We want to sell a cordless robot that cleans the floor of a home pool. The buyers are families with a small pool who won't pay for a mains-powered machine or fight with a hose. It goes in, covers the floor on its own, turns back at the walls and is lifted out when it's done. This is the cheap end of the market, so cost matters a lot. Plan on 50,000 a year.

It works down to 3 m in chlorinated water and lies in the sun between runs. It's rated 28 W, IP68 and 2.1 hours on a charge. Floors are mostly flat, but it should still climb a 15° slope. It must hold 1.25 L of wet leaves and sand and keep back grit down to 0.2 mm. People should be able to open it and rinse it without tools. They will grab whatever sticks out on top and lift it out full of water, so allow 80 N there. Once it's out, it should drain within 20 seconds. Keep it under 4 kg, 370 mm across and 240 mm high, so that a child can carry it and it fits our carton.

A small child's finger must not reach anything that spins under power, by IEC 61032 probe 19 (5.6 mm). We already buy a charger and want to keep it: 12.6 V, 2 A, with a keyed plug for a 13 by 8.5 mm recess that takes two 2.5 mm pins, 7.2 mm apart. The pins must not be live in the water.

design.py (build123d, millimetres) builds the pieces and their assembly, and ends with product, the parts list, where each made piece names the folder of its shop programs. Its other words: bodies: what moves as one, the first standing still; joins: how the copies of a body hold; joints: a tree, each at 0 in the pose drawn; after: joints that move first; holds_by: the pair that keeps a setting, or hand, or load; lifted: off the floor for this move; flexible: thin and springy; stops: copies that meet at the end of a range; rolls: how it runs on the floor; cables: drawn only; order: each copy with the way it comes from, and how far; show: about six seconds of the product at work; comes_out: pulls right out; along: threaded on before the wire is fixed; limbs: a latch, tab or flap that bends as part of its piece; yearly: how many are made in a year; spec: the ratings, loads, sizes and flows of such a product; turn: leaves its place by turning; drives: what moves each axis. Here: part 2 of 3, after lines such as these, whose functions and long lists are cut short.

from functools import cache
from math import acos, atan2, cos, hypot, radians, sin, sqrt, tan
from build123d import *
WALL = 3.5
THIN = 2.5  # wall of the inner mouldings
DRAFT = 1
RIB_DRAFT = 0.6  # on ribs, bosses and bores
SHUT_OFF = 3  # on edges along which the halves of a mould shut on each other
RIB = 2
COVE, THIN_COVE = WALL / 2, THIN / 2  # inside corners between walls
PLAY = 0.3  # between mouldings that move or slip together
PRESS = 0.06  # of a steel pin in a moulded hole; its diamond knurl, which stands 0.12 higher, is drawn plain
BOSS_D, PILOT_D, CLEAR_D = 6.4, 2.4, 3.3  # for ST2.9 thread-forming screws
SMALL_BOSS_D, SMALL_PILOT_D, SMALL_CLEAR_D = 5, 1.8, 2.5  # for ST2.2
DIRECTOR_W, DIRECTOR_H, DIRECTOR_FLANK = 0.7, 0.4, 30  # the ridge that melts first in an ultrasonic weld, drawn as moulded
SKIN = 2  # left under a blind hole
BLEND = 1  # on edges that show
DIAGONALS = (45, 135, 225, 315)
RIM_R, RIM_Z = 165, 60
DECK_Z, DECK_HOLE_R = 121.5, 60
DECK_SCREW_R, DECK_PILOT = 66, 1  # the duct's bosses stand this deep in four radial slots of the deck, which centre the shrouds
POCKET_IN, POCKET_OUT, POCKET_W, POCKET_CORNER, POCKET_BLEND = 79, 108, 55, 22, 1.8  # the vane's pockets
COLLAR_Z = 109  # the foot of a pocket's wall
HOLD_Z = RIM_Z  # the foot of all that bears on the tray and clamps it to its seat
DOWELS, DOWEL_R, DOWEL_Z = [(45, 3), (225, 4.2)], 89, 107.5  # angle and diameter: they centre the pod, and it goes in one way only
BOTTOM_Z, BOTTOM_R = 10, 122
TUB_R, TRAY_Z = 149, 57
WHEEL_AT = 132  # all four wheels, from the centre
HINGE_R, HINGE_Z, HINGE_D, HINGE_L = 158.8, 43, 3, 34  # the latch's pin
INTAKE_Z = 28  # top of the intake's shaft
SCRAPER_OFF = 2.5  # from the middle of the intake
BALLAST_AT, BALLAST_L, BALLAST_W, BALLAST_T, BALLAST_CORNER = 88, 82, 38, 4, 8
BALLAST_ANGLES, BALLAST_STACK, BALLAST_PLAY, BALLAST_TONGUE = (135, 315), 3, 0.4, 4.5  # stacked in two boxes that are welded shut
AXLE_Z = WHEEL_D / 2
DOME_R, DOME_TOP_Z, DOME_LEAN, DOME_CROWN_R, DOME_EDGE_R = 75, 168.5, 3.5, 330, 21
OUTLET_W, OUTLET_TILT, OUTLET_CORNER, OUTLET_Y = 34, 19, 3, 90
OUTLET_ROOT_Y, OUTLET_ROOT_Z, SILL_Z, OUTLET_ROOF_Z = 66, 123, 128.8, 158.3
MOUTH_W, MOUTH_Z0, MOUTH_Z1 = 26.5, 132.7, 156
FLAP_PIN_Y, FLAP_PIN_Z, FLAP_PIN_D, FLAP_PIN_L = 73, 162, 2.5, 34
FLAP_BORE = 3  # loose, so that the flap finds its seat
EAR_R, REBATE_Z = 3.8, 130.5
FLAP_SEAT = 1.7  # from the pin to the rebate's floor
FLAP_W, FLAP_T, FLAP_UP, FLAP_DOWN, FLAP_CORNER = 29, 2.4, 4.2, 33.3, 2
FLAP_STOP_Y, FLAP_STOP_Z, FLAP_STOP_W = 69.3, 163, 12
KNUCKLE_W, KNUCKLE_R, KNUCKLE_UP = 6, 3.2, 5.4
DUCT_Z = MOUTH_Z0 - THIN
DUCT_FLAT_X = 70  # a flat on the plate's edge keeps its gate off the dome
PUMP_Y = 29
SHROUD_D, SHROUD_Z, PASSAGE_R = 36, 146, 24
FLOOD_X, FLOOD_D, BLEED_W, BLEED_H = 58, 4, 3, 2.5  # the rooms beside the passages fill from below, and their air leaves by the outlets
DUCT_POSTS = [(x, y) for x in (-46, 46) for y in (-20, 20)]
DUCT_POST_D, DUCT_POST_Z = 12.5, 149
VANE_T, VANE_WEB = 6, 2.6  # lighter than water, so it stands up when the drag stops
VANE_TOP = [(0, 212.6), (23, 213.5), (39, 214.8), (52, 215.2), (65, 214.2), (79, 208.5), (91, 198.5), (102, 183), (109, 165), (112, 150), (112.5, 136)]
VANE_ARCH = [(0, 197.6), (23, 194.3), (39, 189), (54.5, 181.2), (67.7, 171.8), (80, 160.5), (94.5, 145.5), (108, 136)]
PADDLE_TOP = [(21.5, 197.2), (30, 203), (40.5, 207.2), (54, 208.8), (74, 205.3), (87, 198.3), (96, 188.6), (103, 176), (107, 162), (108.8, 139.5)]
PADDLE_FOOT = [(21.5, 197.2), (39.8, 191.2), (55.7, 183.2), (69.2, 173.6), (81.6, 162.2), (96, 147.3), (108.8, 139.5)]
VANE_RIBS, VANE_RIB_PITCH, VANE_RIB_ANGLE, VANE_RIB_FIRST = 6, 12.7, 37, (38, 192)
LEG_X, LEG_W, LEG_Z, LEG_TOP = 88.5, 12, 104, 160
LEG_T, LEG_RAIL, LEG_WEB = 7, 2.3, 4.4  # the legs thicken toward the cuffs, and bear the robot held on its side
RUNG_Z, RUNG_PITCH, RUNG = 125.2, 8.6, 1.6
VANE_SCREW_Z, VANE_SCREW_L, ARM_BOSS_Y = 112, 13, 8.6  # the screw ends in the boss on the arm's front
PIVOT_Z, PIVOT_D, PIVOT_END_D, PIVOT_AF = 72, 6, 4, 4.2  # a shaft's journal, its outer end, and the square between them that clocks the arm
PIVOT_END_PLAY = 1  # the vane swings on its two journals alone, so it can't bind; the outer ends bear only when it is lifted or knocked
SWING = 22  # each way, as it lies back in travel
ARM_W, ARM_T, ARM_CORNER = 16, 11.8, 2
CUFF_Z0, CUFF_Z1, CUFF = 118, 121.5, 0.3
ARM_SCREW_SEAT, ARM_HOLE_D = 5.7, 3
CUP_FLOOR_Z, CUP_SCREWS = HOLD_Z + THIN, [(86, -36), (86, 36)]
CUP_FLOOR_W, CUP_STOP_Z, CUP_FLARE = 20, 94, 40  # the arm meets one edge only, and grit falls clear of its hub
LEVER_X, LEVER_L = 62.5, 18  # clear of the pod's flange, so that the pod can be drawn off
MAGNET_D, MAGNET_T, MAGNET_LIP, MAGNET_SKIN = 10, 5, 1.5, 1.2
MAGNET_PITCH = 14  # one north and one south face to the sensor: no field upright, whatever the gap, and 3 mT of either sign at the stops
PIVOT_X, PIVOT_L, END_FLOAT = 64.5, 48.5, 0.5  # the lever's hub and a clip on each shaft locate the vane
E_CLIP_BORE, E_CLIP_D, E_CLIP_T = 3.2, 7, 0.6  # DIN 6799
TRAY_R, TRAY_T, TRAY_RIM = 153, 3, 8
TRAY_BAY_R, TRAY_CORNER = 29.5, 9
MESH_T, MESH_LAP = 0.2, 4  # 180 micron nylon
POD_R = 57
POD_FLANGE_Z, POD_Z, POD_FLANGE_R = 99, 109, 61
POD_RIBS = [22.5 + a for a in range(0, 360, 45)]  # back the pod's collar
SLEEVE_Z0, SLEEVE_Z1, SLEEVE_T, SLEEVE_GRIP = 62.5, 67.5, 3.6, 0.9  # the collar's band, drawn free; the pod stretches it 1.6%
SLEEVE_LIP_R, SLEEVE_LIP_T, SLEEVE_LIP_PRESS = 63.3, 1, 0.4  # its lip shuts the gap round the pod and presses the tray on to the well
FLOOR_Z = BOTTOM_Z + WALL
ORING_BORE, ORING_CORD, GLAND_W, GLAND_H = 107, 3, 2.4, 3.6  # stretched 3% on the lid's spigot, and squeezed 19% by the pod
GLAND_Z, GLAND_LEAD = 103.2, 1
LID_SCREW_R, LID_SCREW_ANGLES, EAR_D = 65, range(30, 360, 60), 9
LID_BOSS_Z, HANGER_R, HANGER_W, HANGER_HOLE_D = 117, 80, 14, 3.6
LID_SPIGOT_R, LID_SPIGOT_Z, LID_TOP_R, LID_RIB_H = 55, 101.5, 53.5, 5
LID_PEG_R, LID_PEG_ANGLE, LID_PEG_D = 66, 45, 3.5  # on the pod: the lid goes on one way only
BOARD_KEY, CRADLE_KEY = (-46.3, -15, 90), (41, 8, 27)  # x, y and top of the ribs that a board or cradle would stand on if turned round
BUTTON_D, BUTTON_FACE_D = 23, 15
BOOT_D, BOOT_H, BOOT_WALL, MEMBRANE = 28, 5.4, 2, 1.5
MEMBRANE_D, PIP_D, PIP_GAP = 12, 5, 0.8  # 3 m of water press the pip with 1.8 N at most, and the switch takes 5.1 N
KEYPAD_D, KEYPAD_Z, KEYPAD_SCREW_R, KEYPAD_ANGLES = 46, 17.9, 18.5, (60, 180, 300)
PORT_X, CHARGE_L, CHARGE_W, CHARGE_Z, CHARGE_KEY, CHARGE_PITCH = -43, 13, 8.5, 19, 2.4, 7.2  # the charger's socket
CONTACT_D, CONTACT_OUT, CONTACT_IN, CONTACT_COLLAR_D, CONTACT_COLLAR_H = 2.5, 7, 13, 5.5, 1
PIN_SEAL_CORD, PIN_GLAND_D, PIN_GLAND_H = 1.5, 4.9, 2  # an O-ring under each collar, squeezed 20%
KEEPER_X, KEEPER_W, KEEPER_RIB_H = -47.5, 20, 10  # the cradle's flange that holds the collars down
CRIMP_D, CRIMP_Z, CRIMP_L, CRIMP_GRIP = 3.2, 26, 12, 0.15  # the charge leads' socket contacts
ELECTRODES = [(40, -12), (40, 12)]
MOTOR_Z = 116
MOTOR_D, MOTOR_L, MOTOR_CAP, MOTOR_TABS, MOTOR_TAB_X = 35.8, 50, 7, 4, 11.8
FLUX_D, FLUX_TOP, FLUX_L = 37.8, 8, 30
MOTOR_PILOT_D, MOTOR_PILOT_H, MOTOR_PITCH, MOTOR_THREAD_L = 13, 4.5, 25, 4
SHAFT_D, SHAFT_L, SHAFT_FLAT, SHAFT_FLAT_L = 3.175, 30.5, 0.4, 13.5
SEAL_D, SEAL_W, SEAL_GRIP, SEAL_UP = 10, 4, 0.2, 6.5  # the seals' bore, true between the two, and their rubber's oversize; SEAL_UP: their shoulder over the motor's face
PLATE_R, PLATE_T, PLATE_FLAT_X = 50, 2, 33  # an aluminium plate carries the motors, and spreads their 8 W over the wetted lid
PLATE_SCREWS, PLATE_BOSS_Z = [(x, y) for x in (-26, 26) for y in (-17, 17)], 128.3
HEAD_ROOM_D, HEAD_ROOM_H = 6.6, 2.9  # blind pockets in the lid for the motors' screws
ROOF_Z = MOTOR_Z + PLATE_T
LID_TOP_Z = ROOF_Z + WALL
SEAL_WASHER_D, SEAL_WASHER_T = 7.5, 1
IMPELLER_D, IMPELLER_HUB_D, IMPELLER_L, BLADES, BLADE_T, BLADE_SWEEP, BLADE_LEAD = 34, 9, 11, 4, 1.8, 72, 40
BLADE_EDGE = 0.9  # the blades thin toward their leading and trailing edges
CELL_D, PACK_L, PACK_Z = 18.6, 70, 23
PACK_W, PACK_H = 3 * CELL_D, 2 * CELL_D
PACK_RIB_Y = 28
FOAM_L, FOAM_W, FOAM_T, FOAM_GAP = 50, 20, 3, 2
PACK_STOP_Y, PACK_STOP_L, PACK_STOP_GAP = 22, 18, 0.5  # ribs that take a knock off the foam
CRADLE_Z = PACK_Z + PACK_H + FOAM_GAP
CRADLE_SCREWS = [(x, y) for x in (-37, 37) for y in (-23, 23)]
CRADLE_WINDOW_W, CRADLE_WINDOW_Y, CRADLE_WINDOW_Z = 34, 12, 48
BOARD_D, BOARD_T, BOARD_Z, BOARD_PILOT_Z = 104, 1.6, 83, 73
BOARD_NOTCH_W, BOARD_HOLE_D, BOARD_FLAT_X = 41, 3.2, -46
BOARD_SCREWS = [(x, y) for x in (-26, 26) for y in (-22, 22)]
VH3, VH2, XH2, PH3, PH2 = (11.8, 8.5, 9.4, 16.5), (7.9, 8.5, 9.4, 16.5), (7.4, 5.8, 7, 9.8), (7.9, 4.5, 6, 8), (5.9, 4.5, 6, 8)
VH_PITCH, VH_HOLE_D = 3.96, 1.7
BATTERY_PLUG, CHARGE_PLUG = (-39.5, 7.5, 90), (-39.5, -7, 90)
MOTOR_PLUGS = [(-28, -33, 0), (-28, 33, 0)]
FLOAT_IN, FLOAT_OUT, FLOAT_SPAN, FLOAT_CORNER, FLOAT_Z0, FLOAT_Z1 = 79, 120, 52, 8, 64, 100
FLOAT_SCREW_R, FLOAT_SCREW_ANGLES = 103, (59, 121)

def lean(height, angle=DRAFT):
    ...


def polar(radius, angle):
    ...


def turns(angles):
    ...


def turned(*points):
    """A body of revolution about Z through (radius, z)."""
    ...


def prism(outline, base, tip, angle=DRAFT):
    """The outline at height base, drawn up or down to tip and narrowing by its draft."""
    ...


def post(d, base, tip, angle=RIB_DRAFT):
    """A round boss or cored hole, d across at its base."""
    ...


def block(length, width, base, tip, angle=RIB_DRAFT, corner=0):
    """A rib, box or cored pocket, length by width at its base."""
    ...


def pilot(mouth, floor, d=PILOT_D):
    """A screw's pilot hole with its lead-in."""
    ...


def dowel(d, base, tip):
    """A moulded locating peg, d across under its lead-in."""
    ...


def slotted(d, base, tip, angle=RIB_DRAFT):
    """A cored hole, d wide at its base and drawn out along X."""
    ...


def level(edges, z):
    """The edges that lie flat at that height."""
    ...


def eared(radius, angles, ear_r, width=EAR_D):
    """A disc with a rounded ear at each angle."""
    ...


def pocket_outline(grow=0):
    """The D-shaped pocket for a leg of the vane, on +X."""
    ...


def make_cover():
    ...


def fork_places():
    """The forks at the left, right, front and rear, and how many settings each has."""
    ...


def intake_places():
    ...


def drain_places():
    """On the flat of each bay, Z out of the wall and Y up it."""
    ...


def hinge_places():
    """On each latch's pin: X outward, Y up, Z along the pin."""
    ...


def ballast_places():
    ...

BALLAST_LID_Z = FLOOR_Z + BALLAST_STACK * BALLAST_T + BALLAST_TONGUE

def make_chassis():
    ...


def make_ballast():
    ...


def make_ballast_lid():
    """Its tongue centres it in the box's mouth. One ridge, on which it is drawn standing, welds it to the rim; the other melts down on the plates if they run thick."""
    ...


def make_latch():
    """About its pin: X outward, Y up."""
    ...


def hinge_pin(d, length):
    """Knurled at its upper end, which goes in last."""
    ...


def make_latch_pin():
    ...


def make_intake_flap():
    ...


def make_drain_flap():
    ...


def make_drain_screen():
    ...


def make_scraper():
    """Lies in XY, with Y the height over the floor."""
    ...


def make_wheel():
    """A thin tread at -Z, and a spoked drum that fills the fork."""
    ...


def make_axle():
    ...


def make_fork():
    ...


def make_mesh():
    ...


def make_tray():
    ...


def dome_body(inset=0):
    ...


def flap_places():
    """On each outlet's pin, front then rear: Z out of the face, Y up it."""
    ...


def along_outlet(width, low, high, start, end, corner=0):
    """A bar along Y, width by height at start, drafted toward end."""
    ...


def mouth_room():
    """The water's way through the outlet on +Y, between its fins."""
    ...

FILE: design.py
def make_dome():
    def face(z, offset):
        """The outlet's leaning face, at that offset from the flap's pin."""
        return FLAP_PIN_Y + offset / cos(radians(OUTLET_TILT)) + lean(FLAP_PIN_Z - z, OUTLET_TILT), z

    back = DECK_HOLE_R - 2
    with BuildPart() as rebate:
        with BuildSketch(Plane.YZ):
            Polygon(face(DECK_Z, FLAP_SEAT), face(DECK_Z, 2 * EAR_R), face(DOME_TOP_Z, 2 * EAR_R), face(DOME_TOP_Z, FLAP_SEAT), align=None)
        extrude(amount=OUTLET_W, both=True)
        add(along_outlet(FLAP_W + 3 * PLAY, REBATE_Z, DOME_TOP_Z + 5, OUTLET_Y, back, FLAP_CORNER), mode=Mode.INTERSECT)
    with BuildPart() as outlet:
        with BuildSketch(Plane.YZ):
            Polygon((back, DUCT_Z), (OUTLET_ROOT_Y, OUTLET_ROOT_Z), face(SILL_Z, EAR_R), face(FLAP_PIN_Z + 1, EAR_R), (FLAP_PIN_Y - 2, FLAP_PIN_Z + EAR_R - 0.7),
                    (FLAP_PIN_Y - 6, FLAP_PIN_Z), (back, FLAP_PIN_Z - 1.5), align=None)
            with Locations((FLAP_PIN_Y, FLAP_PIN_Z)):
                Circle(EAR_R - 0.1)
        extrude(amount=OUTLET_W, both=True)
        add(along_outlet(OUTLET_W + 0.3, DECK_Z, DOME_TOP_Z, back, OUTLET_Y), mode=Mode.INTERSECT)
        fillet([e for e in outlet.edges() if abs(e.center().X) > 1 and e.center().Y > OUTLET_ROOT_Y and e.center().Z < SILL_Z], OUTLET_CORNER)
        # the flap's rebate, the room between the ears, and the coring under the sill
        with Locations((0, FLAP_PIN_Y)):
            add(block(FLAP_W + 3 * PLAY + 0.4, 40, DOME_TOP_Z, OUTLET_ROOF_Z), mode=Mode.SUBTRACT)
        add(rebate.part, mode=Mode.SUBTRACT)
        add(along_outlet(MOUTH_W - 2, DECK_Z, SILL_Z - 0.1, OUTLET_Y, back - 1), mode=Mode.SUBTRACT)
        with Locations((0, FLAP_STOP_Y)):
            add(block(FLAP_STOP_W, RIB, OUTLET_ROOF_Z, FLAP_STOP_Z))
    with BuildPart() as bosses:
        with Locations(*DUCT_POSTS):
            add(post(BOSS_D + 0.4, DOME_TOP_Z, DUCT_POST_Z))
        add(dome_body(WALL / 2), mode=Mode.INTERSECT)
    with BuildPart() as dome:
        add(dome_body())
        with Locations(*turns((0, 180))):
            add(outlet.part)
        add(dome_body(WALL), mode=Mode.SUBTRACT)
        with Locations(*turns((0, 180))):
            add(mouth_room(), mode=Mode.SUBTRACT)
            with Locations((0, FLAP_PIN_Y, FLAP_PIN_Z)):
                Cylinder((FLAP_PIN_D - PRESS) / 2, OUTLET_W + 2, rotation=(0, 90, 0), mode=Mode.SUBTRACT)
        add(bosses.part)
        with Locations(*DUCT_POSTS):
            add(pilot(DUCT_POST_Z, DUCT_POST_Z + 13), mode=Mode.SUBTRACT)
    return dome.part


def make_outlet_flap():
    """About its pin: Z out of the outlet's face, Y up it."""
    seat = FLAP_SEAT + 0.02
    with BuildPart() as knuckle:
        with BuildSketch(Plane.YZ):
            Polygon((-KNUCKLE_R, 0), (KNUCKLE_R, 0), (KNUCKLE_UP, seat + 1), (KNUCKLE_UP - 0.1, seat + FLAP_T), (FLAP_UP - 1, seat + FLAP_T), (-KNUCKLE_R - 0.1, seat + 1), align=None)
            Circle(KNUCKLE_R)
        extrude(amount=KNUCKLE_W, both=True)
        add(block(KNUCKLE_W, 20, seat + FLAP_T, -KNUCKLE_R - 1), mode=Mode.INTERSECT)
    with BuildPart() as flap:
        with BuildSketch(Plane.XY.offset(seat)) as plate:
            with Locations((0, (FLAP_UP - FLAP_DOWN) / 2)):
                Rectangle(FLAP_W, FLAP_UP + FLAP_DOWN)
            fillet(plate.vertices().group_by(Axis.Y)[0], FLAP_CORNER)
        extrude(amount=FLAP_T)
        with GridLocations(FLAP_W - KNUCKLE_W, 0, 2, 1):
            add(knuckle.part)
        Cylinder(FLAP_BORE / 2, FLAP_W, rotation=(0, 90, 0), mode=Mode.SUBTRACT)
    return flap.part


def make_flap_pin():
    return hinge_pin(FLAP_PIN_D, FLAP_PIN_L)


def passage_outline(grow, end):
    """One pump's passage in plan: round the shroud, and tapering to the outlet on +Y."""
    radius, half, reach = PASSAGE_R + grow, MOUTH_W / 2 + 0.4 + grow, DOME_R - PUMP_Y
    angle = atan2(reach, half) - acos(radius / hypot(half, reach))
    x, y = radius * cos(angle), PUMP_Y + radius * sin(angle)
    with BuildSketch() as outline:
        with BuildLine():
            Polyline((x, y), (half, DOME_R), (half, end), (-half, end), (-half, DOME_R), (-x, y))
            ThreePointArc((-x, y), (0, PUMP_Y - radius), (x, y))
        make_face()
    return outline.sketch


def post_room(grow=0):
    return post(DUCT_POST_D - 2 * THIN + 2 * grow, DUCT_Z, DUCT_POST_Z - THIN + grow, DRAFT)


def make_duct():
    with BuildPart() as passage:
        add(prism(passage_outline(0, DOME_R + 8), DOME_TOP_Z + 1, MOUTH_Z0, RIB_DRAFT))
        fillet(passage.edges().group_by(Axis.Z)[0], THIN_COVE)
    with BuildPart() as duct:
        add(post(2 * DOME_R + 20, DUCT_Z, MOUTH_Z0, 0))
        with Locations(*turns((0, 180))):
            add(prism(passage_outline(THIN - 0.3, DOME_R + 5), MOUTH_Z0, DOME_TOP_Z, RIB_DRAFT))
        with Locations(*DUCT_POSTS):
            add(post(DUCT_POST_D - 0.4, MOUTH_Z0, DUCT_POST_Z, DRAFT))
        fillet(level(duct.edges(), MOUTH_Z0).sort_by(SortBy.LENGTH)[:-1], THIN_COVE)  # the roots of walls and posts
        with Locations(*turns((0, 180))):
            add(passage.part, mode=Mode.SUBTRACT)
        add(dome_body(WALL + PLAY), mode=Mode.INTERSECT)
        with Locations((DUCT_FLAT_X + 5, 0)):
            add(block(10, DOME_R, MOUTH_Z0, DUCT_Z), mode=Mode.SUBTRACT)
        # water in, air out
        with GridLocations(2 * FLOOD_X, 0, 2, 1):
            add(post(FLOOD_D, MOUTH_Z0, DUCT_Z), mode=Mode.SUBTRACT)
        add(block(BLEED_W, PUMP_Y, DOME_TOP_Z, DOME_TOP_Z - WALL - PLAY - BLEED_H), mode=Mode.SUBTRACT)
        # the impellers' shrouds, with a bell mouth
        with GridLocations(0, 2 * PUMP_Y, 1, 2):
            add(post(SHROUD_D + 2 * RIB + 0.4, MOUTH_Z0 - 1, SHROUD_Z))
            bore = SHROUD_D / 2
            add(turned((0, DUCT_Z), (bore + 1.2, DUCT_Z), (bore, DUCT_Z + 1.2), (bore + lean(SHROUD_Z - DUCT_Z, RIB_DRAFT), SHROUD_Z), (0, SHROUD_Z)), mode=Mode.SUBTRACT)
        with Locations(*DUCT_POSTS):
            add(post_room(), mode=Mode.SUBTRACT)
            add(post(CLEAR_D, DUCT_Z, DUCT_POST_Z, 0), mode=Mode.SUBTRACT)
        with PolarLocations(DECK_SCREW_R, 4, DIAGONALS[0]):
            add(post(BOSS_D + 0.2, DUCT_Z, DECK_Z - DECK_PILOT))
            add(pilot(DECK_Z - DECK_PILOT, MOUTH_Z0 - SKIN), mode=Mode.SUBTRACT)
    return duct.part


# Vane


def make_vane():
    """Lies in XY, with Y the height over the floor."""
    with BuildSketch() as wing:
        with BuildLine():
            Spline(*[(-x, y) for x, y in VANE_TOP[:0:-1]], *VANE_TOP)
            Spline(*[(-x, y) for x, y in VANE_ARCH[:0:-1]], *VANE_ARCH)
            for s in (-1, 1):
                Line((s * VANE_TOP[-1][0], VANE_TOP[-1][1]), (s * VANE_ARCH[-1][0], VANE_ARCH[-1][1]))
        make_face()
        fillet(wing.vertices(), 1.5)
    with BuildSketch() as paddle:
        with BuildLine():
            Spline(*PADDLE_TOP)
            Spline(*PADDLE_FOOT)
        make_face()
        fillet(paddle.vertices(), 0.7)
        with Locations(*[Pos(*VANE_RIB_FIRST) * Rot(0, 0, VANE_RIB_ANGLE) * Pos(10, -k * VANE_RIB_PITCH) for k in range(VANE_RIBS)]):
            Rectangle(80, RIB, mode=Mode.SUBTRACT)
    with BuildSketch() as ladder:
        with Locations((LEG_X, (RUNG_Z + LEG_TOP) / 2)):
            Rectangle(LEG_W - 2 * LEG_RAIL, LEG_TOP - RUNG_Z)
        with Locations(*[(LEG_X, RUNG_Z + k * RUNG_PITCH) for k in range(3)]):
            Rectangle(LEG_W, RUNG, mode=Mode.SUBTRACT)
        add(wing.sketch, mode=Mode.SUBTRACT)
        with Locations((LEG_X, LEG_TOP)):
            Rectangle(LEG_W, 2 * (LEG_TOP - VANE_ARCH[-2][1] - RUNG_PITCH), mode=Mode.SUBTRACT)
        with Locations((LEG_X, (LEG_Z + RUNG_Z + RUNG / 2) / 2)):
            Rectangle(LEG_W - 2 * LEG_RAIL, RUNG_Z - LEG_Z - 1.5 * RUNG)
        with Locations((LEG_X, VANE_SCREW_Z)):
            Rectangle(LEG_W, BOSS_D, mode=Mode.SUBTRACT)
    with BuildPart() as vane:
        with BuildSketch(Plane.XY.offset(-LEG_T / 2)) as outline:
            add(wing.sketch)
            with Locations(*[(s * LEG_X, (LEG_Z + LEG_TOP) / 2) for s in (-1, 1)]):
                Rectangle(LEG_W, LEG_TOP - LEG_Z)
            fillet([v for v in outline.vertices() if abs(abs(v.X) - LEG_X) < LEG_W], BLEND)
        extrude(amount=LEG_T)
        with BuildSketch(Plane.YZ):
            side = [(0, LEG_T / 2), (RUNG_Z, LEG_T / 2), (VANE_TOP[-1][1] - 1, VANE_T / 2), (2 * LEG_TOP, VANE_T / 2)]
            Polygon(*[(y, -z) for y, z in side], *side[::-1], align=None)
        extrude(amount=RIM_R, both=True, mode=Mode.INTERSECT)
        fillet([e for e in vane.edges() - vane.edges(Select.NEW).filter_by(Axis.X).filter_by_position(Axis.Y, RUNG_Z - 1, LEG_TOP) if abs(e.center().Z) > 1], 0.8 * BLEND)
        for recess, web in ((paddle, VANE_WEB), (ladder, LEG_WEB)):
            with BuildSketch(Plane.XY.offset(web / 2), Plane.XY.offset(-web / 2 - VANE_T)):
                add(recess.sketch)
                mirror(about=Plane.YZ)
            extrude(amount=VANE_T, mode=Mode.SUBTRACT)
        with Locations(*[(s * LEG_X, VANE_SCREW_Z) for s in (-1, 1)]):
            Cylinder(PILOT_D / 2, LEG_T, mode=Mode.SUBTRACT)
    return vane.part


def arm_half(z):
    """Half the arm's thickness at that height."""
    return ARM_T / 2 - lean(CUFF_Z0 - z, RIB_DRAFT)


def arm_screw_holes():
    """The clearance hole and spot face on +Y, and the pilot in the boss on -Y."""
    along, wall = Pos(0, 0, VANE_SCREW_Z) * Rot(-90, 0, 0), LEG_T / 2 - 1
    return [along * turned((0, wall), (ARM_HOLE_D / 2, wall), (ARM_HOLE_D / 2, ARM_SCREW_SEAT), (BOSS_D / 2, ARM_SCREW_SEAT), (BOSS_D / 2, ARM_T), (0, ARM_T)),
            along * post(PILOT_D, -ARM_T, -wall, 0)]


def arm_boss():
    return Pos(0, 0, VANE_SCREW_Z) * Rot(90, 0, 0) * post(BOSS_D, LEG_T / 2 + 1, ARM_BOSS_Y, 2 * DRAFT)


def square_bar(across, start, end):
    """Along Z, with rounded corners."""
    return block(across, across, start, end, 0, 0.5)


def make_vane_arm():
    with BuildPart() as arm:
        with BuildSketch(Plane.YZ):
            with BuildLine():
                hub = arm_half(PIVOT_Z)
                Polyline((-hub, PIVOT_Z), (-ARM_T / 2, CUFF_Z0), (ARM_T / 2, CUFF_Z0), (hub, PIVOT_Z))
                ThreePointArc((hub, PIVOT_Z), (0, PIVOT_Z - hub + 0.1), (-hub, PIVOT_Z))
            make_face()
        extrude(amount=ARM_W, both=True)
        add(block(ARM_W, ARM_T + 0.2, CUFF_Z0, CUP_FLOOR_Z, RIB_DRAFT, ARM_CORNER), mode=Mode.INTERSECT)
        add(block(ARM_W + 2 * CUFF, ARM_T + 2 * CUFF, CUFF_Z0, CUFF_Z1, DRAFT, ARM_CORNER))
        add(arm_boss())
        # the leg's socket, and the coring under it
        add(block(LEG_W + 0.5, LEG_T + 0.5, CUFF_Z1, LEG_Z), mode=Mode.SUBTRACT)
        add(block(LEG_W + 1.5, LEG_T + 1.5, CUFF_Z1, CUFF_Z1 - 0.6, 45), mode=Mode.SUBTRACT)
        add(block(LEG_W - 1, LEG_T - 0.4, LEG_Z, PIVOT_Z + PIVOT_D / 2 + SKIN), mode=Mode.SUBTRACT)
        add(arm_screw_holes(), mode=Mode.SUBTRACT)
        with Locations(Pos(0, 0, PIVOT_Z) * Rot(0, 90, 0)):
            add(square_bar(PIVOT_AF - PRESS, -ARM_W, ARM_W), mode=Mode.SUBTRACT)
    return arm.part


def cup_body(grow=0):
    """The room that an arm swings in; the edge where it flares is the vane's stop."""
    rise = CUP_STOP_Z - PIVOT_Z
    stop = lean(rise, SWING) + arm_half(PIVOT_Z + rise / cos(radians(SWING)) + lean(ARM_T / 2, SWING)) / cos(radians(SWING))
    side = [(CUP_FLOOR_W / 2 + grow, CUP_FLOOR_Z - grow), (stop + 0.95 * grow, CUP_STOP_Z - 0.5 * grow), (stop + lean(COLLAR_Z - CUP_STOP_Z, CUP_FLARE) + 1.35 * grow, COLLAR_Z)]
    with BuildPart() as body:
        with BuildSketch(Plane.YZ):
            Polygon(*side, *[(-y, z) for y, z in side[::-1]], align=None)
        extrude(amount=RIM_R)
        add(prism(pocket_outline(grow - PLAY), COLLAR_Z, CUP_FLOOR_Z - grow - 1), mode=Mode.INTERSECT)
        floor = body.edges().group_by(Axis.Z)[0]
        fillet(floor + (body.edges(Select.NEW) - level(body.edges(), COLLAR_Z)), THIN_COVE + grow)
    return body.part


# the outer faces of a cup and the two faces of an arm, at the pivot's height
CUP_IN = POCKET_IN + PLAY - THIN + lean(COLLAR_Z - PIVOT_Z)
CUP_OUT = POCKET_IN + POCKET_OUT - CUP_IN
ARM_IN = LEG_X - ARM_W / 2 + lean(CUFF_Z0 - PIVOT_Z, RIB_DRAFT)
ARM_OUT = 2 * LEG_X - ARM_IN
E_CLIP_X = CUP_OUT + END_FLOAT


def make_pivot_cup():
    with BuildSketch() as flange:
        add(pocket_outline(THIN))
        with Locations((CUP_SCREWS[0][0], 0)):
            SlotCenterToCenter(2 * CUP_SCREWS[1][1], EAR_D + 1, rotation=90)
    with BuildPart() as cup:
        add(prism(flange.sketch, COLLAR_Z, COLLAR_Z - THIN))
        with Locations(*CUP_SCREWS):
            add(post(CLEAR_D, COLLAR_Z, COLLAR_Z - THIN, 0), mode=Mode.SUBTRACT)
        add(cup_body(THIN))
        add(cup_body(), mode=Mode.SUBTRACT)
        for x, d in ((CUP_IN, PIVOT_D + PLAY), (CUP_OUT, PIVOT_END_D + PIVOT_END_PLAY)):
            with Locations((x, 0, PIVOT_Z)):
                Cylinder(d / 2, 4 * THIN, rotation=(0, 90, 0), mode=Mode.SUBTRACT)
    return cup.part


def make_pivot_shaft():
    """z = 0 is its inner end, which is knurled for the lever. It goes into the arm up to its shoulder."""
    shoulder, groove = ARM_IN - PIVOT_X, E_CLIP_X - PIVOT_X
    with BuildPart() as shaft:
        Cylinder(PIVOT_END_D / 2, PIVOT_L, align=UP)
        chamfer(shaft.edges().group_by(Axis.Z)[-1], 0.4)
        Cylinder(PIVOT_D / 2, shoulder, align=UP)
        add(square_bar(PIVOT_AF, shoulder, ARM_OUT - PIVOT_X))
        with Locations((0, 0, groove)):
            add(make_ring(E_CLIP_BORE, PIVOT_D, E_CLIP_T + 0.05), mode=Mode.SUBTRACT)
    return shaft.part


def lever_inserts():
    """The two magnets, which look down Z at the pod, and the shaft."""
    face = MAGNET_T / 2 + MAGNET_SKIN
    return [*[Pos(0, s * MAGNET_PITCH / 2) * make_magnet() for s in (-1, 1)], Pos(LEVER_L, 0, PIVOT_X - LEVER_X - face) * make_pivot_shaft()]


def make_magnet_lever():
    """Moulded round its magnets and its shaft, which the mould holds by the square."""
    face, hub = MAGNET_T / 2 + MAGNET_SKIN, PIVOT_D + 2 * RIB + 0.4
    with BuildPart() as lever:
        with BuildSketch(Plane.XY.offset(-face)):
            with Locations((LEVER_L / 2, 0)):
                Rectangle(LEVER_L, hub - 1)
            SlotCenterToCenter(MAGNET_PITCH, MAGNET_D + 2 * THIN, rotation=90)
        extrude(amount=THIN)
        with GridLocations(0, MAGNET_PITCH, 1, 2):
            add(post(MAGNET_D + 2 * THIN - 0.4, THIN - face, face))
        with Locations((LEVER_L, 0, -face)):
            add(post(hub, 0, CUP_IN - END_FLOAT - LEVER_X))
        add(lever_inserts(), mode=Mode.SUBTRACT)
        with GridLocations(0, MAGNET_PITCH, 1, 2):
            Cylinder(MAGNET_D / 2 - MAGNET_LIP, 2 * face, mode=Mode.SUBTRACT)
    return lever.part


def float_outline(inset=0):
    """On +Y, under the cover."""
    with BuildSketch() as outline:
        Circle(FLOAT_OUT - inset)
        Circle(FLOAT_IN + inset, mode=Mode.SUBTRACT)
        with Locations((0, inset / sin(radians(FLOAT_SPAN / 2)))):
            Polygon((0, 0), polar(2 * FLOAT_OUT, 90 - FLOAT_SPAN / 2), polar(2 * FLOAT_OUT, 90 + FLOAT_SPAN / 2), align=None, mode=Mode.INTERSECT)
        fillet(outline.vertices(), FLOAT_CORNER - inset)
    return outline.sketch


def float_body(inset=0):
    return prism(float_outline(inset), FLOAT_Z1 - THIN, FLOAT_Z0 + inset)


def make_float():
    with BuildPart() as buoy:
        add(float_body())
        fillet(buoy.edges().group_by(Axis.Z)[0], THIN + THIN_COVE)
        with Locations((0, WHEEL_AT - TRAY_BAY_R - TRAY_RIM / 2)):
            add(block(2 * TRAY_RIM, RIB, FLOAT_Z0, HOLD_Z))
        add(float_body(THIN), mode=Mode.SUBTRACT)
        fillet(level(buoy.edges(), FLOAT_Z0 + THIN), THIN_COVE)
    return buoy.part


def make_float_lid():
    with BuildPart() as lid:
        with BuildSketch(Plane.XY.offset(FLOAT_Z1)):
            add(float_outline())
            with Locations(*[Rot(0, 0, a) * Pos(FLOAT_SCREW_R, 0) * Rot(0, 0, 90 if a < 90 else -90) for a in FLOAT_SCREW_ANGLES]):
                with Locations((EAR_D, 0)):
                    SlotCenterToCenter(2 * EAR_D, EAR_D + 3)
                Circle(CLEAR_D / 2, mode=Mode.SUBTRACT)
        extrude(amount=-THIN)
        # the tongue that centres it in the float's mouth, and the ridge that welds it to the rim
        extrude(Pos(0, 0, FLOAT_Z1 - THIN) * (float_outline(THIN + 0.05) - float_outline(THIN + RIB)), -RIB)
        add(prism(float_outline((THIN - DIRECTOR_W) / 2) - float_outline((THIN + DIRECTOR_W) / 2), FLOAT_Z1 - THIN, FLOAT_Z1 - THIN - DIRECTOR_H, DIRECTOR_FLANK))
    return lid.part


# Pod


def pod_body(inset=0):
    top = POD_R + lean(POD_Z - BOTTOM_Z) - inset
    return post(2 * top, POD_Z, BOTTOM_Z + inset, DRAFT)


def charge_room(grow=0):
    return Pos(PORT_X, 0) * block(CHARGE_W + 2 * grow, CHARGE_L + 2 * grow, BOTTOM_Z, CHARGE_Z + grow, DRAFT, 0.5 + grow)


def contact_places():
    return [(PORT_X + 0.5, s * CHARGE_PITCH / 2) for s in (-1, 1)]

def make_pod():
    bore, shoulder = LID_SPIGOT_R + GLAND_W, GLAND_Z + GLAND_H
    with BuildPart() as pod:
        add(pod_body())
        fillet(pod.edges().group_by(Axis.Z)[0], 0.6)
        add(post(2 * POD_FLANGE_R, POD_Z, POD_FLANGE_Z, DRAFT))
        fillet(level(pod.edges(), POD_FLANGE_Z).sort_by(SortBy.RADIUS)[0], COVE / 2)
        extrude(Pos(0, 0, POD_Z) * (eared(POD_R, LID_SCREW_ANGLES, LID_SCREW_R) + eared(POD_R, [LID_PEG_ANGLE], LID_PEG_R, 2 * LID_PEG_D)), -WALL)
        with PolarLocations(POD_R, len(POD_RIBS), POD_RIBS[0]):
            add(block(2 * (POD_FLANGE_R - POD_R - PLAY), RIB + 0.4, POD_FLANGE_Z, SLEEVE_Z1))
        add(pod_body(WALL), mode=Mode.SUBTRACT)
        fillet(level(pod.edges(), FLOOR_Z), COVE)
        # the O-ring's gland, with its lead-in
        add(turned((0, GLAND_Z), (bore - 0.02, GLAND_Z), (bore + 0.02, shoulder), (bore + GLAND_LEAD, POD_Z), (0, POD_Z)), mode=Mode.SUBTRACT)
        with Locations(*[polar(LID_SCREW_R, a) for a in LID_SCREW_ANGLES]):
            add(post(CLEAR_D, POD_Z, POD_FLANGE_Z, 0), mode=Mode.SUBTRACT)
        # the keys for lid, board and cradle
        with Locations(polar(LID_PEG_R, LID_PEG_ANGLE)):
            add(dowel(LID_PEG_D, POD_Z, POD_Z + WALL))
        for x, y, top in (BOARD_KEY, CRADLE_KEY):
            reach = sqrt((POD_R - 1) ** 2 - y ** 2) - abs(x)
            with Locations((x + x / abs(x) * reach / 2, y)):
                add(block(reach, RIB + lean(top - FLOOR_Z, RIB_DRAFT), FLOOR_Z, top, 0.5))
        # the button's seat
        with Locations(*[polar(KEYPAD_SCREW_R, a) for a in KEYPAD_ANGLES]):
            add(post(SMALL_BOSS_D, FLOOR_Z, KEYPAD_Z))
            add(pilot(KEYPAD_Z, BOTTOM_Z + 1.8, SMALL_PILOT_D), mode=Mode.SUBTRACT)
        add(post(BUTTON_D + 0.1, BOTTOM_Z, FLOOR_Z, DRAFT), mode=Mode.SUBTRACT)
        # the charger's keyed socket, and the glands of its pins
        add(charge_room(WALL))
        add(charge_room(), mode=Mode.SUBTRACT)
        with Locations((PORT_X - CHARGE_W / 2, 0)):
            add(block(2 * CHARGE_KEY, CHARGE_KEY, CHARGE_Z, BOTTOM_Z, DRAFT))
        with Locations(*[(x, y, CHARGE_Z + WALL) for x, y in contact_places()]):
            hole, gland = CONTACT_D / 2 + 0.05, PIN_GLAND_D / 2
            add(turned((0, -WALL), (hole, -WALL), (hole, -PIN_GLAND_H), (gland, -PIN_GLAND_H), (gland, -0.25), (gland + 0.12, 0), (0, 0)), mode=Mode.SUBTRACT)
        # the battery's ribs and the cradle's bosses
        with GridLocations(0, 2 * PACK_RIB_Y, 1, 2):
            add(block(PACK_W - 4, RIB, FLOOR_Z, PACK_Z))
        with Locations(*CRADLE_SCREWS):
            add(post(BOSS_D + 0.2, FLOOR_Z, PACK_Z))
            add(pilot(PACK_Z, FLOOR_Z), mode=Mode.SUBTRACT)
    return pod.part


def make_pod_collar():
    """A band that grips the pod under its ribs, with a lip that is drawn a little into the tray."""
    bore, tip = POD_R + lean(SLEEVE_Z0 - BOTTOM_Z) - SLEEVE_GRIP, HOLD_Z - SLEEVE_LIP_PRESS
    out = bore + SLEEVE_T
    with BuildPart() as collar:
        with BuildSketch(Plane.XZ):
            Polygon((bore, SLEEVE_Z0), (out - 0.6, SLEEVE_Z0), (SLEEVE_LIP_R - 0.6, tip), (SLEEVE_LIP_R, tip), (SLEEVE_LIP_R, tip + 0.8 * SLEEVE_LIP_T), (out, SLEEVE_Z0 + 0.8 * SLEEVE_LIP_T),
                    (out - 0.05, SLEEVE_Z1), (bore + 0.05, SLEEVE_Z1), align=None)
        revolve(axis=Axis.Z)
    return collar.part


def make_pod_lid():
    top, seals, shoulder = LID_TOP_Z, MOTOR_Z + SEAL_UP, GLAND_Z + GLAND_H
    tower, inner, pilot_r = seals + 2 * SEAL_W + 0.5, LID_SPIGOT_R - THIN, LID_SPIGOT_R + GLAND_W - 0.15
    with BuildPart() as lid:
        ears = eared(POD_R, DIAGONALS, HANGER_R, HANGER_W) + eared(POD_R, [angle for angle, _ in DOWELS], DOWEL_R, HANGER_W)
        add(prism(eared(POD_FLANGE_R, LID_SCREW_ANGLES, LID_SCREW_R) + ears, POD_Z, POD_Z + WALL))
        add(turned((0, LID_SPIGOT_Z), (LID_SPIGOT_R - 0.9, LID_SPIGOT_Z), (LID_SPIGOT_R - 0.02, GLAND_Z), (LID_SPIGOT_R + 0.02, shoulder), (pilot_r, shoulder), (pilot_r + 0.05, POD_Z),
                   (LID_SPIGOT_R, POD_Z + WALL), (LID_TOP_R + 0.5, top - 1.5), (LID_TOP_R - 1, top), (0, top)))
        add(turned((0, LID_SPIGOT_Z), (inner, LID_SPIGOT_Z), (inner - 0.4, POD_Z + 1), (LID_TOP_R - THIN, ROOF_Z), (0, ROOF_Z)), mode=Mode.SUBTRACT)
        add(block(2 * PLATE_R, RIB, top, top + LID_RIB_H))
        with Locations(*[polar(LID_SCREW_R, a) for a in LID_SCREW_ANGLES]):
            add(post(BOSS_D, POD_Z + WALL, LID_BOSS_Z))
            add(pilot(POD_Z, LID_BOSS_Z), mode=Mode.SUBTRACT)
        # holes for the cover's near dowel and the pod's peg; slots, along the dowels' line, for the far dowel and the hangers' screws
        (near, near_d), (far, far_d) = DOWELS
        for radius, angle, d in ((DOWEL_R, near, near_d + PLAY), (LID_PEG_R, LID_PEG_ANGLE, LID_PEG_D + PLAY)):
            with Locations(polar(radius, angle)):
                add(post(d, POD_Z, POD_Z + WALL, 0), mode=Mode.SUBTRACT)
        for radius, angle, d in ((DOWEL_R, far, far_d + PLAY), *[(HANGER_R, a, HANGER_HOLE_D) for a in DIAGONALS]):
            with Locations(Pos(*polar(radius, angle)) * Rot(0, 0, far)):
                add(slotted(d, POD_Z, POD_Z + WALL, 0), mode=Mode.SUBTRACT)
        # blind bosses for the motor plate, and pockets for the motors' screws
        with Locations(*PLATE_SCREWS):
            add(post(BOSS_D, top, PLATE_BOSS_Z))
            add(pilot(ROOF_Z, PLATE_BOSS_Z - SKIN), mode=Mode.SUBTRACT)
        with Locations(*motor_screws()):
            add(post(HEAD_ROOM_D + 2 * THIN, top, ROOF_Z + HEAD_ROOM_H + THIN, 10))
            add(post(HEAD_ROOM_D, ROOF_Z, ROOF_Z + HEAD_ROOM_H, DRAFT), mode=Mode.SUBTRACT)
        # each motor's pilot and seal tower
        with GridLocations(0, 2 * PUMP_Y, 1, 2):
            foot, seat = MOTOR_PILOT_D / 2 + RIB, SEAL_D / 2
            add(turned((0, top), (foot, top), (foot - 0.1, seals), (seat + THIN, seals + 1.5), (seat + THIN - 0.15, tower), (0, tower)))
            bore, step = MOTOR_PILOT_D / 2 + 0.08, MOTOR_Z + MOTOR_PILOT_H + PLAY
            add(turned((0, ROOF_Z), (bore + 0.45, ROOF_Z), (bore + lean(step - ROOF_Z, RIB_DRAFT), ROOF_Z + 0.4), (bore, step), (SHAFT_D / 2 + 1, step), (SHAFT_D / 2 + 1, seals),
                       (seat - lean(SEAL_W, 0.5), seals), (seat + lean(SEAL_W - 0.3, 0.5), tower - 0.8), (seat + 0.3, tower), (0, tower)), mode=Mode.SUBTRACT)
        with Locations(*ELECTRODES):
            add(post(CLEAR_D, ROOF_Z, top, 0), mode=Mode.SUBTRACT)
    return lid.part


def motor_screws():
    return [(x, y) for y in (-PUMP_Y, PUMP_Y) for x in (-MOTOR_PITCH / 2, MOTOR_PITCH / 2)]


def make_motor_plate():
    """Its flat clears the electrodes."""
    with BuildPart() as plate:
        with BuildSketch() as outline:
            Circle(PLATE_R)
            with Locations((PLATE_FLAT_X + PLATE_R / 2, 0)):
                Rectangle(PLATE_R, 2 * PLATE_R, mode=Mode.SUBTRACT)
            fillet([v for v in outline.vertices() if v.X > 0], 2 * PLATE_T)
            with GridLocations(0, 2 * PUMP_Y, 1, 2):
                Circle(MOTOR_PILOT_D / 2 + 0.05, mode=Mode.SUBTRACT)
            with Locations(*motor_screws(), *PLATE_SCREWS):
                Circle(CLEAR_D / 2, mode=Mode.SUBTRACT)
        extrude(amount=PLATE_T)
    return plate.part


def cradle_body(grow=0):
    spread = 1 + 2 * lean(CRADLE_Z - PACK_Z) + 2 * grow
    return block(PACK_W + spread, PACK_L + spread, PACK_Z, CRADLE_Z + grow, DRAFT, 1 + grow)


def cradle_window():
    return Pos(0, CRADLE_WINDOW_Y + 20) * block(CRADLE_WINDOW_W, 40, CRADLE_Z + THIN, CRADLE_WINDOW_Z, SHUT_OFF)


def make_cradle():
    """Holds the battery and the charge pins down, and carries the board."""
    with BuildPart() as gusset:
        with BuildSketch(Plane.XZ):
            Polygon((KEEPER_X + THIN, PACK_Z + THIN), (-PACK_W / 2, PACK_Z + THIN), (-PACK_W / 2, PACK_Z + THIN + KEEPER_RIB_H), align=None)
        extrude(amount=RIB, both=True)
        add(block(PACK_L + PACK_W, RIB, PACK_Z + THIN, CRADLE_Z), mode=Mode.INTERSECT)
    with BuildPart() as cradle:
        add(cradle_body(THIN))
        with GridLocations(0, KEEPER_W - RIB - 2, 1, 2):
            add(gusset.part)
        with BuildSketch(Plane.XY.offset(PACK_Z)):
            with GridLocations(0, 2 * CRADLE_SCREWS[-1][1], 1, 2):
                SlotCenterToCenter(2 * CRADLE_SCREWS[-1][0], EAR_D + 1)
            with Locations((KEEPER_X / 2, 0)):
                RectangleRounded(-KEEPER_X, KEEPER_W, 2)
            with Locations(*CRADLE_SCREWS, *contact_places()):
                Circle(CLEAR_D / 2, mode=Mode.SUBTRACT)
        extrude(amount=THIN)
        with Locations(*contact_places()):
            add(post(CONTACT_COLLAR_D + 2 * PLAY, PACK_Z, CHARGE_Z + WALL + CONTACT_COLLAR_H), mode=Mode.SUBTRACT)
        add(cradle_body(), mode=Mode.SUBTRACT)
        with Locations(*turns((0, 180))):
            add(cradle_window(), mode=Mode.SUBTRACT)
        with GridLocations(2 * CELL_D, 2 * PACK_STOP_Y, 2, 2):
            add(block(RIB, PACK_STOP_L, CRADLE_Z, PACK_Z + PACK_H + PACK_STOP_GAP))
        with Locations(*BOARD_SCREWS):
            add(post(BOSS_D + 0.2, CRADLE_Z + THIN, BOARD_Z))
            add(pilot(BOARD_Z, BOARD_PILOT_Z), mode=Mode.SUBTRACT)
            add(post(CLEAR_D + 0.2, CRADLE_Z, BOARD_PILOT_Z), mode=Mode.SUBTRACT)
    return cradle.part


def make_battery_pad():
    with BuildPart() as pad:
        with BuildSketch():
            RectangleRounded(FOAM_L, FOAM_W, 3)
        extrude(amount=FOAM_T)
    return pad.part


def make_button_boot():
    """z = 0 is the pod's floor, inside. The outer collar seals; the inner one bears on the board and takes the water's load."""
    face, plug, collar, inner = 0.2 - WALL, BUTTON_D / 2 - 0.1, BOOT_D / 2, MEMBRANE_D / 2
    board, pip = KEYPAD_Z - FLOOR_Z + 0.2, KEYPAD_Z - FLOOR_Z - TACT_H - PIP_GAP
    with BuildPart() as boot:
        with BuildSketch(Plane.XZ):
            Polygon((0, face), (BUTTON_FACE_D / 2 - 0.4, face), (BUTTON_FACE_D / 2, face + 0.5), (BUTTON_FACE_D / 2 + 0.4, face), (plug - 0.4, face), (plug, face + 0.4), (plug, 0), (collar, 0), (collar, BOOT_H),
                    (collar - BOOT_WALL, BOOT_H), (collar - BOOT_WALL, MEMBRANE), (inner + BOOT_WALL, MEMBRANE), (inner + BOOT_WALL, board), (inner, board), (inner, face + MEMBRANE),
                    (PIP_D / 2 + 0.3, face + MEMBRANE), (PIP_D / 2, pip), (0, pip), align=None)
        revolve(axis=Axis.Z)
    return boot.part


def contact_profile():
    """z = 0 is the floor of the socket. The collar lies on the dry side, on the O-ring's gland."""
    r, collar, top = CONTACT_D / 2, CONTACT_COLLAR_D / 2, WALL + CONTACT_COLLAR_H
    return [(0, -CONTACT_OUT), (r - 0.3, -CONTACT_OUT), (r, 0.6 - CONTACT_OUT), (r, WALL), (collar, WALL), (collar, top), (r, top),
            (r, CONTACT_IN - 0.3), (r - 0.3, CONTACT_IN), (0, CONTACT_IN)]


def make_charge_pin():
    with BuildPart() as pin:
        with BuildSketch(Plane.XZ):
            Polygon(*contact_profile(), align=None)
        revolve(axis=Axis.Z)
    return pin.part


def blade_body(inner, outer, low, high, sweep=BLADE_SWEEP, lead=BLADE_LEAD, edge=1):
    """A sector of helicoid, from low to high about a blade's middle face; edge is the share of that thickness left at its two ends."""
    sections = []
    for k in range(7):
        angle = sweep * (k / 6 - 0.5)
        z = IMPELLER_L / 2 + lead * angle / 360
        share = 1 - (1 - edge) * (2 * angle / sweep) ** 2
        sections.append(Wire.make_polygon([(*polar(r, angle), z + share * h) for r, h in ((inner, low), (outer, low), (outer, high), (inner, high))]))
    return Solid.make_loft(sections)


def shaft_section(d):
    with BuildSketch() as section:
        Circle(d / 2)
        with Locations((d - SHAFT_FLAT, 0)):
            Rectangle(d, d, mode=Mode.SUBTRACT)
    return section.sketch


def make_impeller():
    with BuildPart() as impeller:
        Cylinder(IMPELLER_HUB_D / 2, IMPELLER_L, align=(Align.CENTER, Align.CENTER, Align.MIN))
        chamfer(impeller.edges().filter_by(GeomType.CIRCLE), 0.8)
        with PolarLocations(0, BLADES, 180 / BLADES):
            add(blade_body(IMPELLER_HUB_D / 2 - 1, IMPELLER_D / 2, -BLADE_T / 2, BLADE_T / 2, edge=BLADE_EDGE / BLADE_T))
        extrude(shaft_section(SHAFT_D - PRESS / 2), IMPELLER_L, mode=Mode.SUBTRACT)
    return impeller.part


def make_control_board():
    with BuildPart() as board:
        with BuildSketch():
            Circle(BOARD_D / 2)
            with GridLocations(0, 2 * (PUMP_Y + BOARD_NOTCH_W / 2), 1, 2):
                SlotCenterToCenter(BOARD_NOTCH_W, BOARD_NOTCH_W, rotation=90, mode=Mode.SUBTRACT)
            with Locations((BOARD_FLAT_X - 10, 0)):
                Rectangle(20, BOARD_D, mode=Mode.SUBTRACT)
            with Locations(*BOARD_SCREWS):
                Circle(BOARD_HOLE_D / 2, mode=Mode.SUBTRACT)
            for (x, y, turn), poles in ((BATTERY_PLUG, 3), *[(plug, 2) for plug in MOTOR_PLUGS]):
                with Locations(Pos(x, y) * Rot(0, 0, turn)):
                    with GridLocations(VH_PITCH, 0, poles, 1):
                        Circle(VH_HOLE_D / 2, mode=Mode.SUBTRACT)
        extrude(amount=BOARD_T)
    return board.part


def make_button_board():
    """Parts side up; it is fitted face down."""
    with BuildPart() as board:
        with BuildSketch():
            Circle(KEYPAD_D / 2)
            with Locations(*[polar(KEYPAD_SCREW_R, 180 - a) for a in KEYPAD_ANGLES]):
                Circle(SMALL_CLEAR_D / 2, mode=Mode.SUBTRACT)
        extrude(amount=BOARD_T)
    return board.part


# Bought parts

UP, DOWN = (Align.CENTER, Align.CENTER, Align.MIN), (Align.CENTER, Align.CENTER, Align.MAX)
TACT_W, TACT_BODY_H, TACT_H, TACT_BUTTON_D = 6, 3.5, 4.3, 3.5
TAG_T, TAG_D, TAG_L = 0.3, 5.5, 10.5
CLIP_D, CLIP_H, CLIP_T = 9.7, 1.3, 0.2
NUT_AF, NUT_H = 5.5, 2.4
WASHER_BORE, WASHER_D, WASHER_T, WAVE_D, WAVE_T = 3.2, 9, 0.8, 7, 0.5  # ISO 7093 and DIN 137, M3
PLUG_GRIP = 0.04
SEAL_RING_BORE, SEAL_LIP_BORE, SEAL_LIP_PROUD = 4.9, 2.9, 0.12  # a bonded seal's steel ring and its rubber lip


def make_motor():
    with BuildPart() as motor:
        Cylinder(MOTOR_D / 2, MOTOR_L - MOTOR_CAP, align=DOWN)
        fillet(motor.edges().group_by(Axis.Z)[-1], 0.9)
        with Locations((0, 0, MOTOR_CAP - MOTOR_L)):
            Cylinder(MOTOR_D / 2 - 0.5, MOTOR_CAP, align=DOWN)
        with Locations((0, 0, -FLUX_TOP)):
            Cylinder(FLUX_D / 2, FLUX_L, align=DOWN)
        Cylinder(MOTOR_PILOT_D / 2, MOTOR_PILOT_H, align=UP)
        Cylinder(SHAFT_D / 2 + 0.02, 2 * MOTOR_PILOT_H + 2, mode=Mode.SUBTRACT)
        with Locations((0, 0, -MOTOR_L)):
            Cylinder(MOTOR_PILOT_D / 2, MOTOR_TABS - 1, align=DOWN)
            with GridLocations(2 * MOTOR_TAB_X, 0, 2, 1):
                Box(0.5, 3.6, MOTOR_TABS, align=DOWN)
        with GridLocations(MOTOR_PITCH, 0, 2, 1):
            Cylinder(1.5, MOTOR_THREAD_L, align=DOWN, mode=Mode.SUBTRACT)
    return motor.part


def make_motor_shaft():
    with BuildPart() as shaft:
        with Locations((0, 0, -MOTOR_PILOT_H - 0.9)):
            Cylinder(SHAFT_D / 2, SHAFT_L + MOTOR_PILOT_H + 0.9, align=UP)
        chamfer(shaft.edges().group_by(Axis.Z)[-1], 0.3)
        with Locations((SHAFT_D - SHAFT_FLAT, 0, SHAFT_L)):
            Box(SHAFT_D, SHAFT_D, SHAFT_FLAT_L, align=DOWN, mode=Mode.SUBTRACT)
    return shaft.part


def make_shaft_seal():
    """Its open side and lip face the water, at +Z."""
    r, out = SHAFT_D / 2, (SEAL_D + SEAL_GRIP) / 2
    return turned((r + 0.8, 0), (out - 0.2, 0), (out, 0.4), (out, SEAL_W - 0.4), (out - 0.2, SEAL_W), (out - 0.9, SEAL_W), (out - 1, 1.1), (r + 1.3, 1.1), (r + 1.3, SEAL_W - 0.3), (r + 0.8, SEAL_W - 0.3), (r - 0.12, SEAL_W - 1), (r - 0.12, SEAL_W - 1.4), (r + 0.8, 1.1))


def make_battery():
    with BuildPart() as pack:
        with BuildSketch(Plane.XZ):
            with Locations((0, CELL_D)):
                with GridLocations(CELL_D, CELL_D, 3, 2):
                    Circle(CELL_D / 2 - 0.001)
                Rectangle(2 * CELL_D, PACK_H - 5)
                Rectangle(PACK_W - 5, CELL_D)
        extrude(amount=PACK_L / 2 - 2.5, both=True)
        with BuildSketch(Plane.XZ.offset(PACK_L / 2), Plane.XZ.offset(2.5 - PACK_L / 2)):
            with Locations((0, CELL_D)):
                RectangleRounded(PACK_W, PACK_H, CELL_D / 2)
        extrude(amount=-2.5)
    return pack.part


def make_screw(d, length):
    """Pan-head thread-forming screw with a cross recess."""
    head, high = round(1.9 * d, 1), round(0.83 * d, 1)
    with BuildPart() as screw:
        add(turned((0, -length), (0.1 * d, -length), (d / 2, 0.8 * d - length), (d / 2, 0), (head / 2, 0), (head / 2, 0.58 * high), (0.33 * head, high), (0, high)))
        with Locations((0, 0, high)):
            Box(0.55 * head, 0.2 * d, high, mode=Mode.SUBTRACT)
            Box(0.2 * d, 0.55 * head, high, mode=Mode.SUBTRACT)
    return screw.part


def make_machine_screw(length):
    """ISO 7045 M3."""
    with BuildPart() as screw:
        add(turned((0, -length), (1.15, -length), (1.5, 0.35 - length), (1.5, 0), (2.8, 0), (2.8, 1.1), (1.6, 2.4), (0, 2.4)))
        with Locations((0, 0, 2.4)):
            Box(3, 0.6, 2.4, mode=Mode.SUBTRACT)
            Box(0.6, 3, 2.4, mode=Mode.SUBTRACT)
    return screw.part


def make_nut():
    with BuildPart() as nut:
        with BuildSketch():
            RegularPolygon(NUT_AF / 2, 6, major_radius=False)
            Circle(1.5, mode=Mode.SUBTRACT)
        extrude(amount=NUT_H)
    return nut.part


def make_ring(bore, d, thickness):
    return turned((bore / 2, 0), (d / 2, 0), (d / 2, thickness), (bore / 2, thickness))


def make_seal_lip():
    return turned((SEAL_LIP_BORE / 2, -SEAL_LIP_PROUD), (SEAL_RING_BORE / 2, -SEAL_LIP_PROUD), (SEAL_RING_BORE / 2, SEAL_WASHER_T + SEAL_LIP_PROUD), (SEAL_LIP_BORE / 2, SEAL_WASHER_T + SEAL_LIP_PROUD))


def make_magnet():
    with BuildPart() as magnet:
        Cylinder(MAGNET_D / 2, MAGNET_T)
    return magnet.part


def make_push_on_clip():
    bore, root = (SHAFT_D - PRESS) / 2, CLIP_D / 3
    with BuildPart() as clip:
        add(turned((root, 0), (CLIP_D / 2, 0), (CLIP_D / 2, CLIP_T), (root, CLIP_T), (bore, CLIP_H), (bore, CLIP_H - CLIP_T)))
        with Locations(*turns((45, 135))):
            Box(2 * root - 0.6, 0.7, 2 * CLIP_H, mode=Mode.SUBTRACT)
    return clip.part


def make_o_ring(bore, cord):
    with BuildPart() as ring:
        Torus((bore + cord) / 2, cord / 2)
    return ring.part


def make_e_clip():
    with BuildPart() as clip:
        with BuildSketch():
            Circle(E_CLIP_D / 2)
            Circle(E_CLIP_BORE / 2, mode=Mode.SUBTRACT)
            Polygon((0, -0.42 * E_CLIP_BORE), (E_CLIP_D / 2, -0.48 * E_CLIP_BORE), (E_CLIP_D / 2, 0.48 * E_CLIP_BORE), (0, 0.42 * E_CLIP_BORE), align=None, mode=Mode.SUBTRACT)
        extrude(amount=E_CLIP_T)
    return clip.part


def make_socket_contact():
    """A split sleeve whose four fingers spring on the pin, and a crimp barrel over it."""
    bore, grip, out, deep = CONTACT_D / 2 + 0.05, (CONTACT_D - CRIMP_GRIP) / 2, CRIMP_D / 2, CHARGE_Z + CONTACT_IN - CRIMP_Z
    with BuildPart() as contact:
        add(turned((bore + 0.1, 0), (out, 0), (out, deep + 1), (0.7 * out, deep + 2), (0.7 * out, CRIMP_L), (0, CRIMP_L), (0, deep), (bore, deep), (bore, 1.6), (grip, 1.2), (grip, 0.5)))
        with Locations(*turns((0, 90))):
            Box(2 * CRIMP_D, 0.4, deep - 0.5, align=UP, mode=Mode.SUBTRACT)
    return contact.part


def make_solder_tag():
    with BuildPart() as tag:
        with BuildSketch():
            Circle(TAG_D / 2)
            with Locations((TAG_L / 2, 0)):
                SlotCenterToCenter(TAG_L, 3)
            Circle(1.6, mode=Mode.SUBTRACT)
            with Locations((TAG_L, 0)):
                Circle(0.7, mode=Mode.SUBTRACT)
        extrude(amount=TAG_T)
    return tag.part


def make_switch():
    with BuildPart() as body:
        Box(TACT_W, TACT_W, TACT_BODY_H, align=UP)
        with GridLocations(0, 4.5, 1, 2):
            Box(TACT_W + 3, 0.7, 0.3, align=UP)
        with Locations((0, 0, TACT_BODY_H)):
            Cylinder(TACT_BUTTON_D / 2 + 0.1, 2.6, mode=Mode.SUBTRACT)
    return body.part


def make_switch_button():
    return post(TACT_BUTTON_D, TACT_BODY_H - 0.8, TACT_H, 0)


def make_socket(size):
    length, width, height, _ = size
    with BuildPart() as socket:
        Box(length, width, height, align=UP)
        with Locations((0, 0, 2)):
            Box(length - 1.2, width - 1.2, height, align=UP, mode=Mode.SUBTRACT)
            with Locations((0, width / 2)):
                Box(2.2, 2, height, align=UP, mode=Mode.SUBTRACT)
    return socket.part


def make_plug(size):
    length, width, height, mated = size
    with BuildPart() as plug:
        with Locations((0, 0, 2)):
            Box(length - 1.2 + PLUG_GRIP, width - 1.2, height - 2, align=UP)
            with Locations((0, width / 2 - 0.5)):
                Box(2, 1, height - 2, align=UP)
        with Locations((0, 0, height)):
            Box(length, width - 1.2, mated - height, align=UP)
    return plug.part


# Where the copies stand

FLIP = Rot(180, 0, 0)
ALONG_X = Rot(0, 90, 0)
FORKS = [place for place, _ in fork_places()]
AXLES = [Pos(place.position.X, place.position.Y, AXLE_Z) * ALONG_X for place in FORKS]
PUMPS = [Pos(0, y, MOTOR_Z) for y in (-PUMP_Y, PUMP_Y)]
PROBES = [Pos(x, y) * Rot(0, 0, turn) for (x, y), turn in zip(ELECTRODES, (-90, 90))]
TAG_Z = ROOF_Z - WASHER_T - TAG_T
BOARD_TOP_Z = BOARD_Z + BOARD_T
KEYPAD = Pos(0, 0, KEYPAD_Z + BOARD_T) * Rot(0, 180, 0)
MAGNET_AT = Pos(LEVER_X + MAGNET_SKIN + MAGNET_T / 2, 0, PIVOT_Z + LEVER_L) * ALONG_X


def on_board(x, y, turn):
    return Pos(x, y, BOARD_TOP_Z) * Rot(0, 0, turn)


if __name__ == "__main__":
    wheel, axle, fork, latch = make_wheel(), make_axle(), make_fork(), make_latch()
    scraper, intake_flap, drain_flap, screen = make_scraper(), make_intake_flap(), make_drain_flap(), make_drain_screen()
    ballast, ballast_lid, magnet, e_clip, contact = make_ballast(), make_ballast_lid(), make_magnet(), make_e_clip(), make_socket_contact()
    outlet_flap, arm, cup, buoy, buoy_lid = make_outlet_flap(), make_vane_arm(), make_pivot_cup(), make_float(), make_float_lid()
    motor, shaft, seal, impeller, charge_pin = make_motor(), make_motor_shaft(), make_shaft_seal(), make_impeller(), make_charge_pin()
    screw, vane_screw, small_screw = make_screw(2.9, 9.5), make_screw(2.9, VANE_SCREW_L), make_screw(2.2, 6.5)
    motor_screw, electrode, wave_washer, pin_seal = make_machine_screw(5), make_machine_screw(10), make_ring(WASHER_BORE, WAVE_D, WAVE_T), make_o_ring(CONTACT_D, PIN_SEAL_CORD)
    washer, seal_washer, nut, tag = make_ring(WASHER_BORE, WASHER_D, WASHER_T), make_ring(SEAL_RING_BORE, SEAL_WASHER_D, SEAL_WASHER_T), make_nut(), make_solder_tag()
    latch_pin, flap_pin, pivot_shaft, clip = make_latch_pin(), make_flap_pin(), make_pivot_shaft(), make_push_on_clip()
    motor_socket, motor_plug, seal_lip = make_socket(VH2), make_plug(VH2), make_seal_lip()
    assembly = Compound(children=[
        Pos() * make_chassis(),  # Chassis-1
        *[place * fork for place in FORKS],  # Fork
        *[place * wheel for place in AXLES],  # Wheel
        *[place * axle for place in AXLES],  # Axle
        *[place * latch for place in hinge_places()],  # Latch
        *[place * Pos(0, 0, -HINGE_L / 2) * latch_pin for place in hinge_places()],  # Latch pin
        *[place * Pos(0, SCRAPER_OFF) * Rot(90, 0, 0) * scraper for place in intake_places()],  # Scraper
        *[place * Pos(0, 0, INTAKE_Z) * intake_flap for place in intake_places()],  # Intake flap
        *[place * drain_flap for place in drain_places()],  # Drain flap
        *[place * Pos(0, 0, -WALL - MESH_T) * screen for place in drain_places()],  # Drain screen
        *[place * Pos(0, 0, FLOOR_Z + k * BALLAST_T) * ballast for k in range(BALLAST_STACK) for place in ballast_places()],  # Ballast
        *[place * Pos(0, 0, BALLAST_LID_Z + DIRECTOR_H) * ballast_lid for place in ballast_places()],  # Ballast lid
        Pos(0, 0, TRAY_Z) * make_tray(),  # Filter tray-1
        Pos(0, 0, TRAY_Z) * make_mesh(),  # Filter mesh-1
        Pos() * make_cover(),  # Cover-1
        Pos() * make_dome(),  # Dome-1
        Pos() * make_duct(),  # Duct-1
        *[Pos(x, y, DUCT_POST_Z - THIN) * FLIP * screw for x, y in DUCT_POSTS],  # Duct screw
        *[Pos(*polar(DECK_SCREW_R, a), DECK_Z - WALL) * FLIP * screw for a in DIAGONALS],  # Deck screw
        *[place * outlet_flap for place in flap_places()],  # Outlet flap
        *[Pos(-FLAP_PIN_L / 2, y, FLAP_PIN_Z) * ALONG_X * flap_pin for y in (-FLAP_PIN_Y, FLAP_PIN_Y)],  # Flap pin
        Rot(90, 0, 0) * make_vane(),  # Vane-1
        *[Pos(x, 0) * arm for x in (-LEG_X, LEG_X)],  # Vane arm
        *[Pos(x, ARM_SCREW_SEAT, VANE_SCREW_Z) * Rot(-90, 0, 0) * vane_screw for x in (-LEG_X, LEG_X)],  # Vane screw
        *[turn * cup for turn in turns((180, 0))],  # Pivot cup
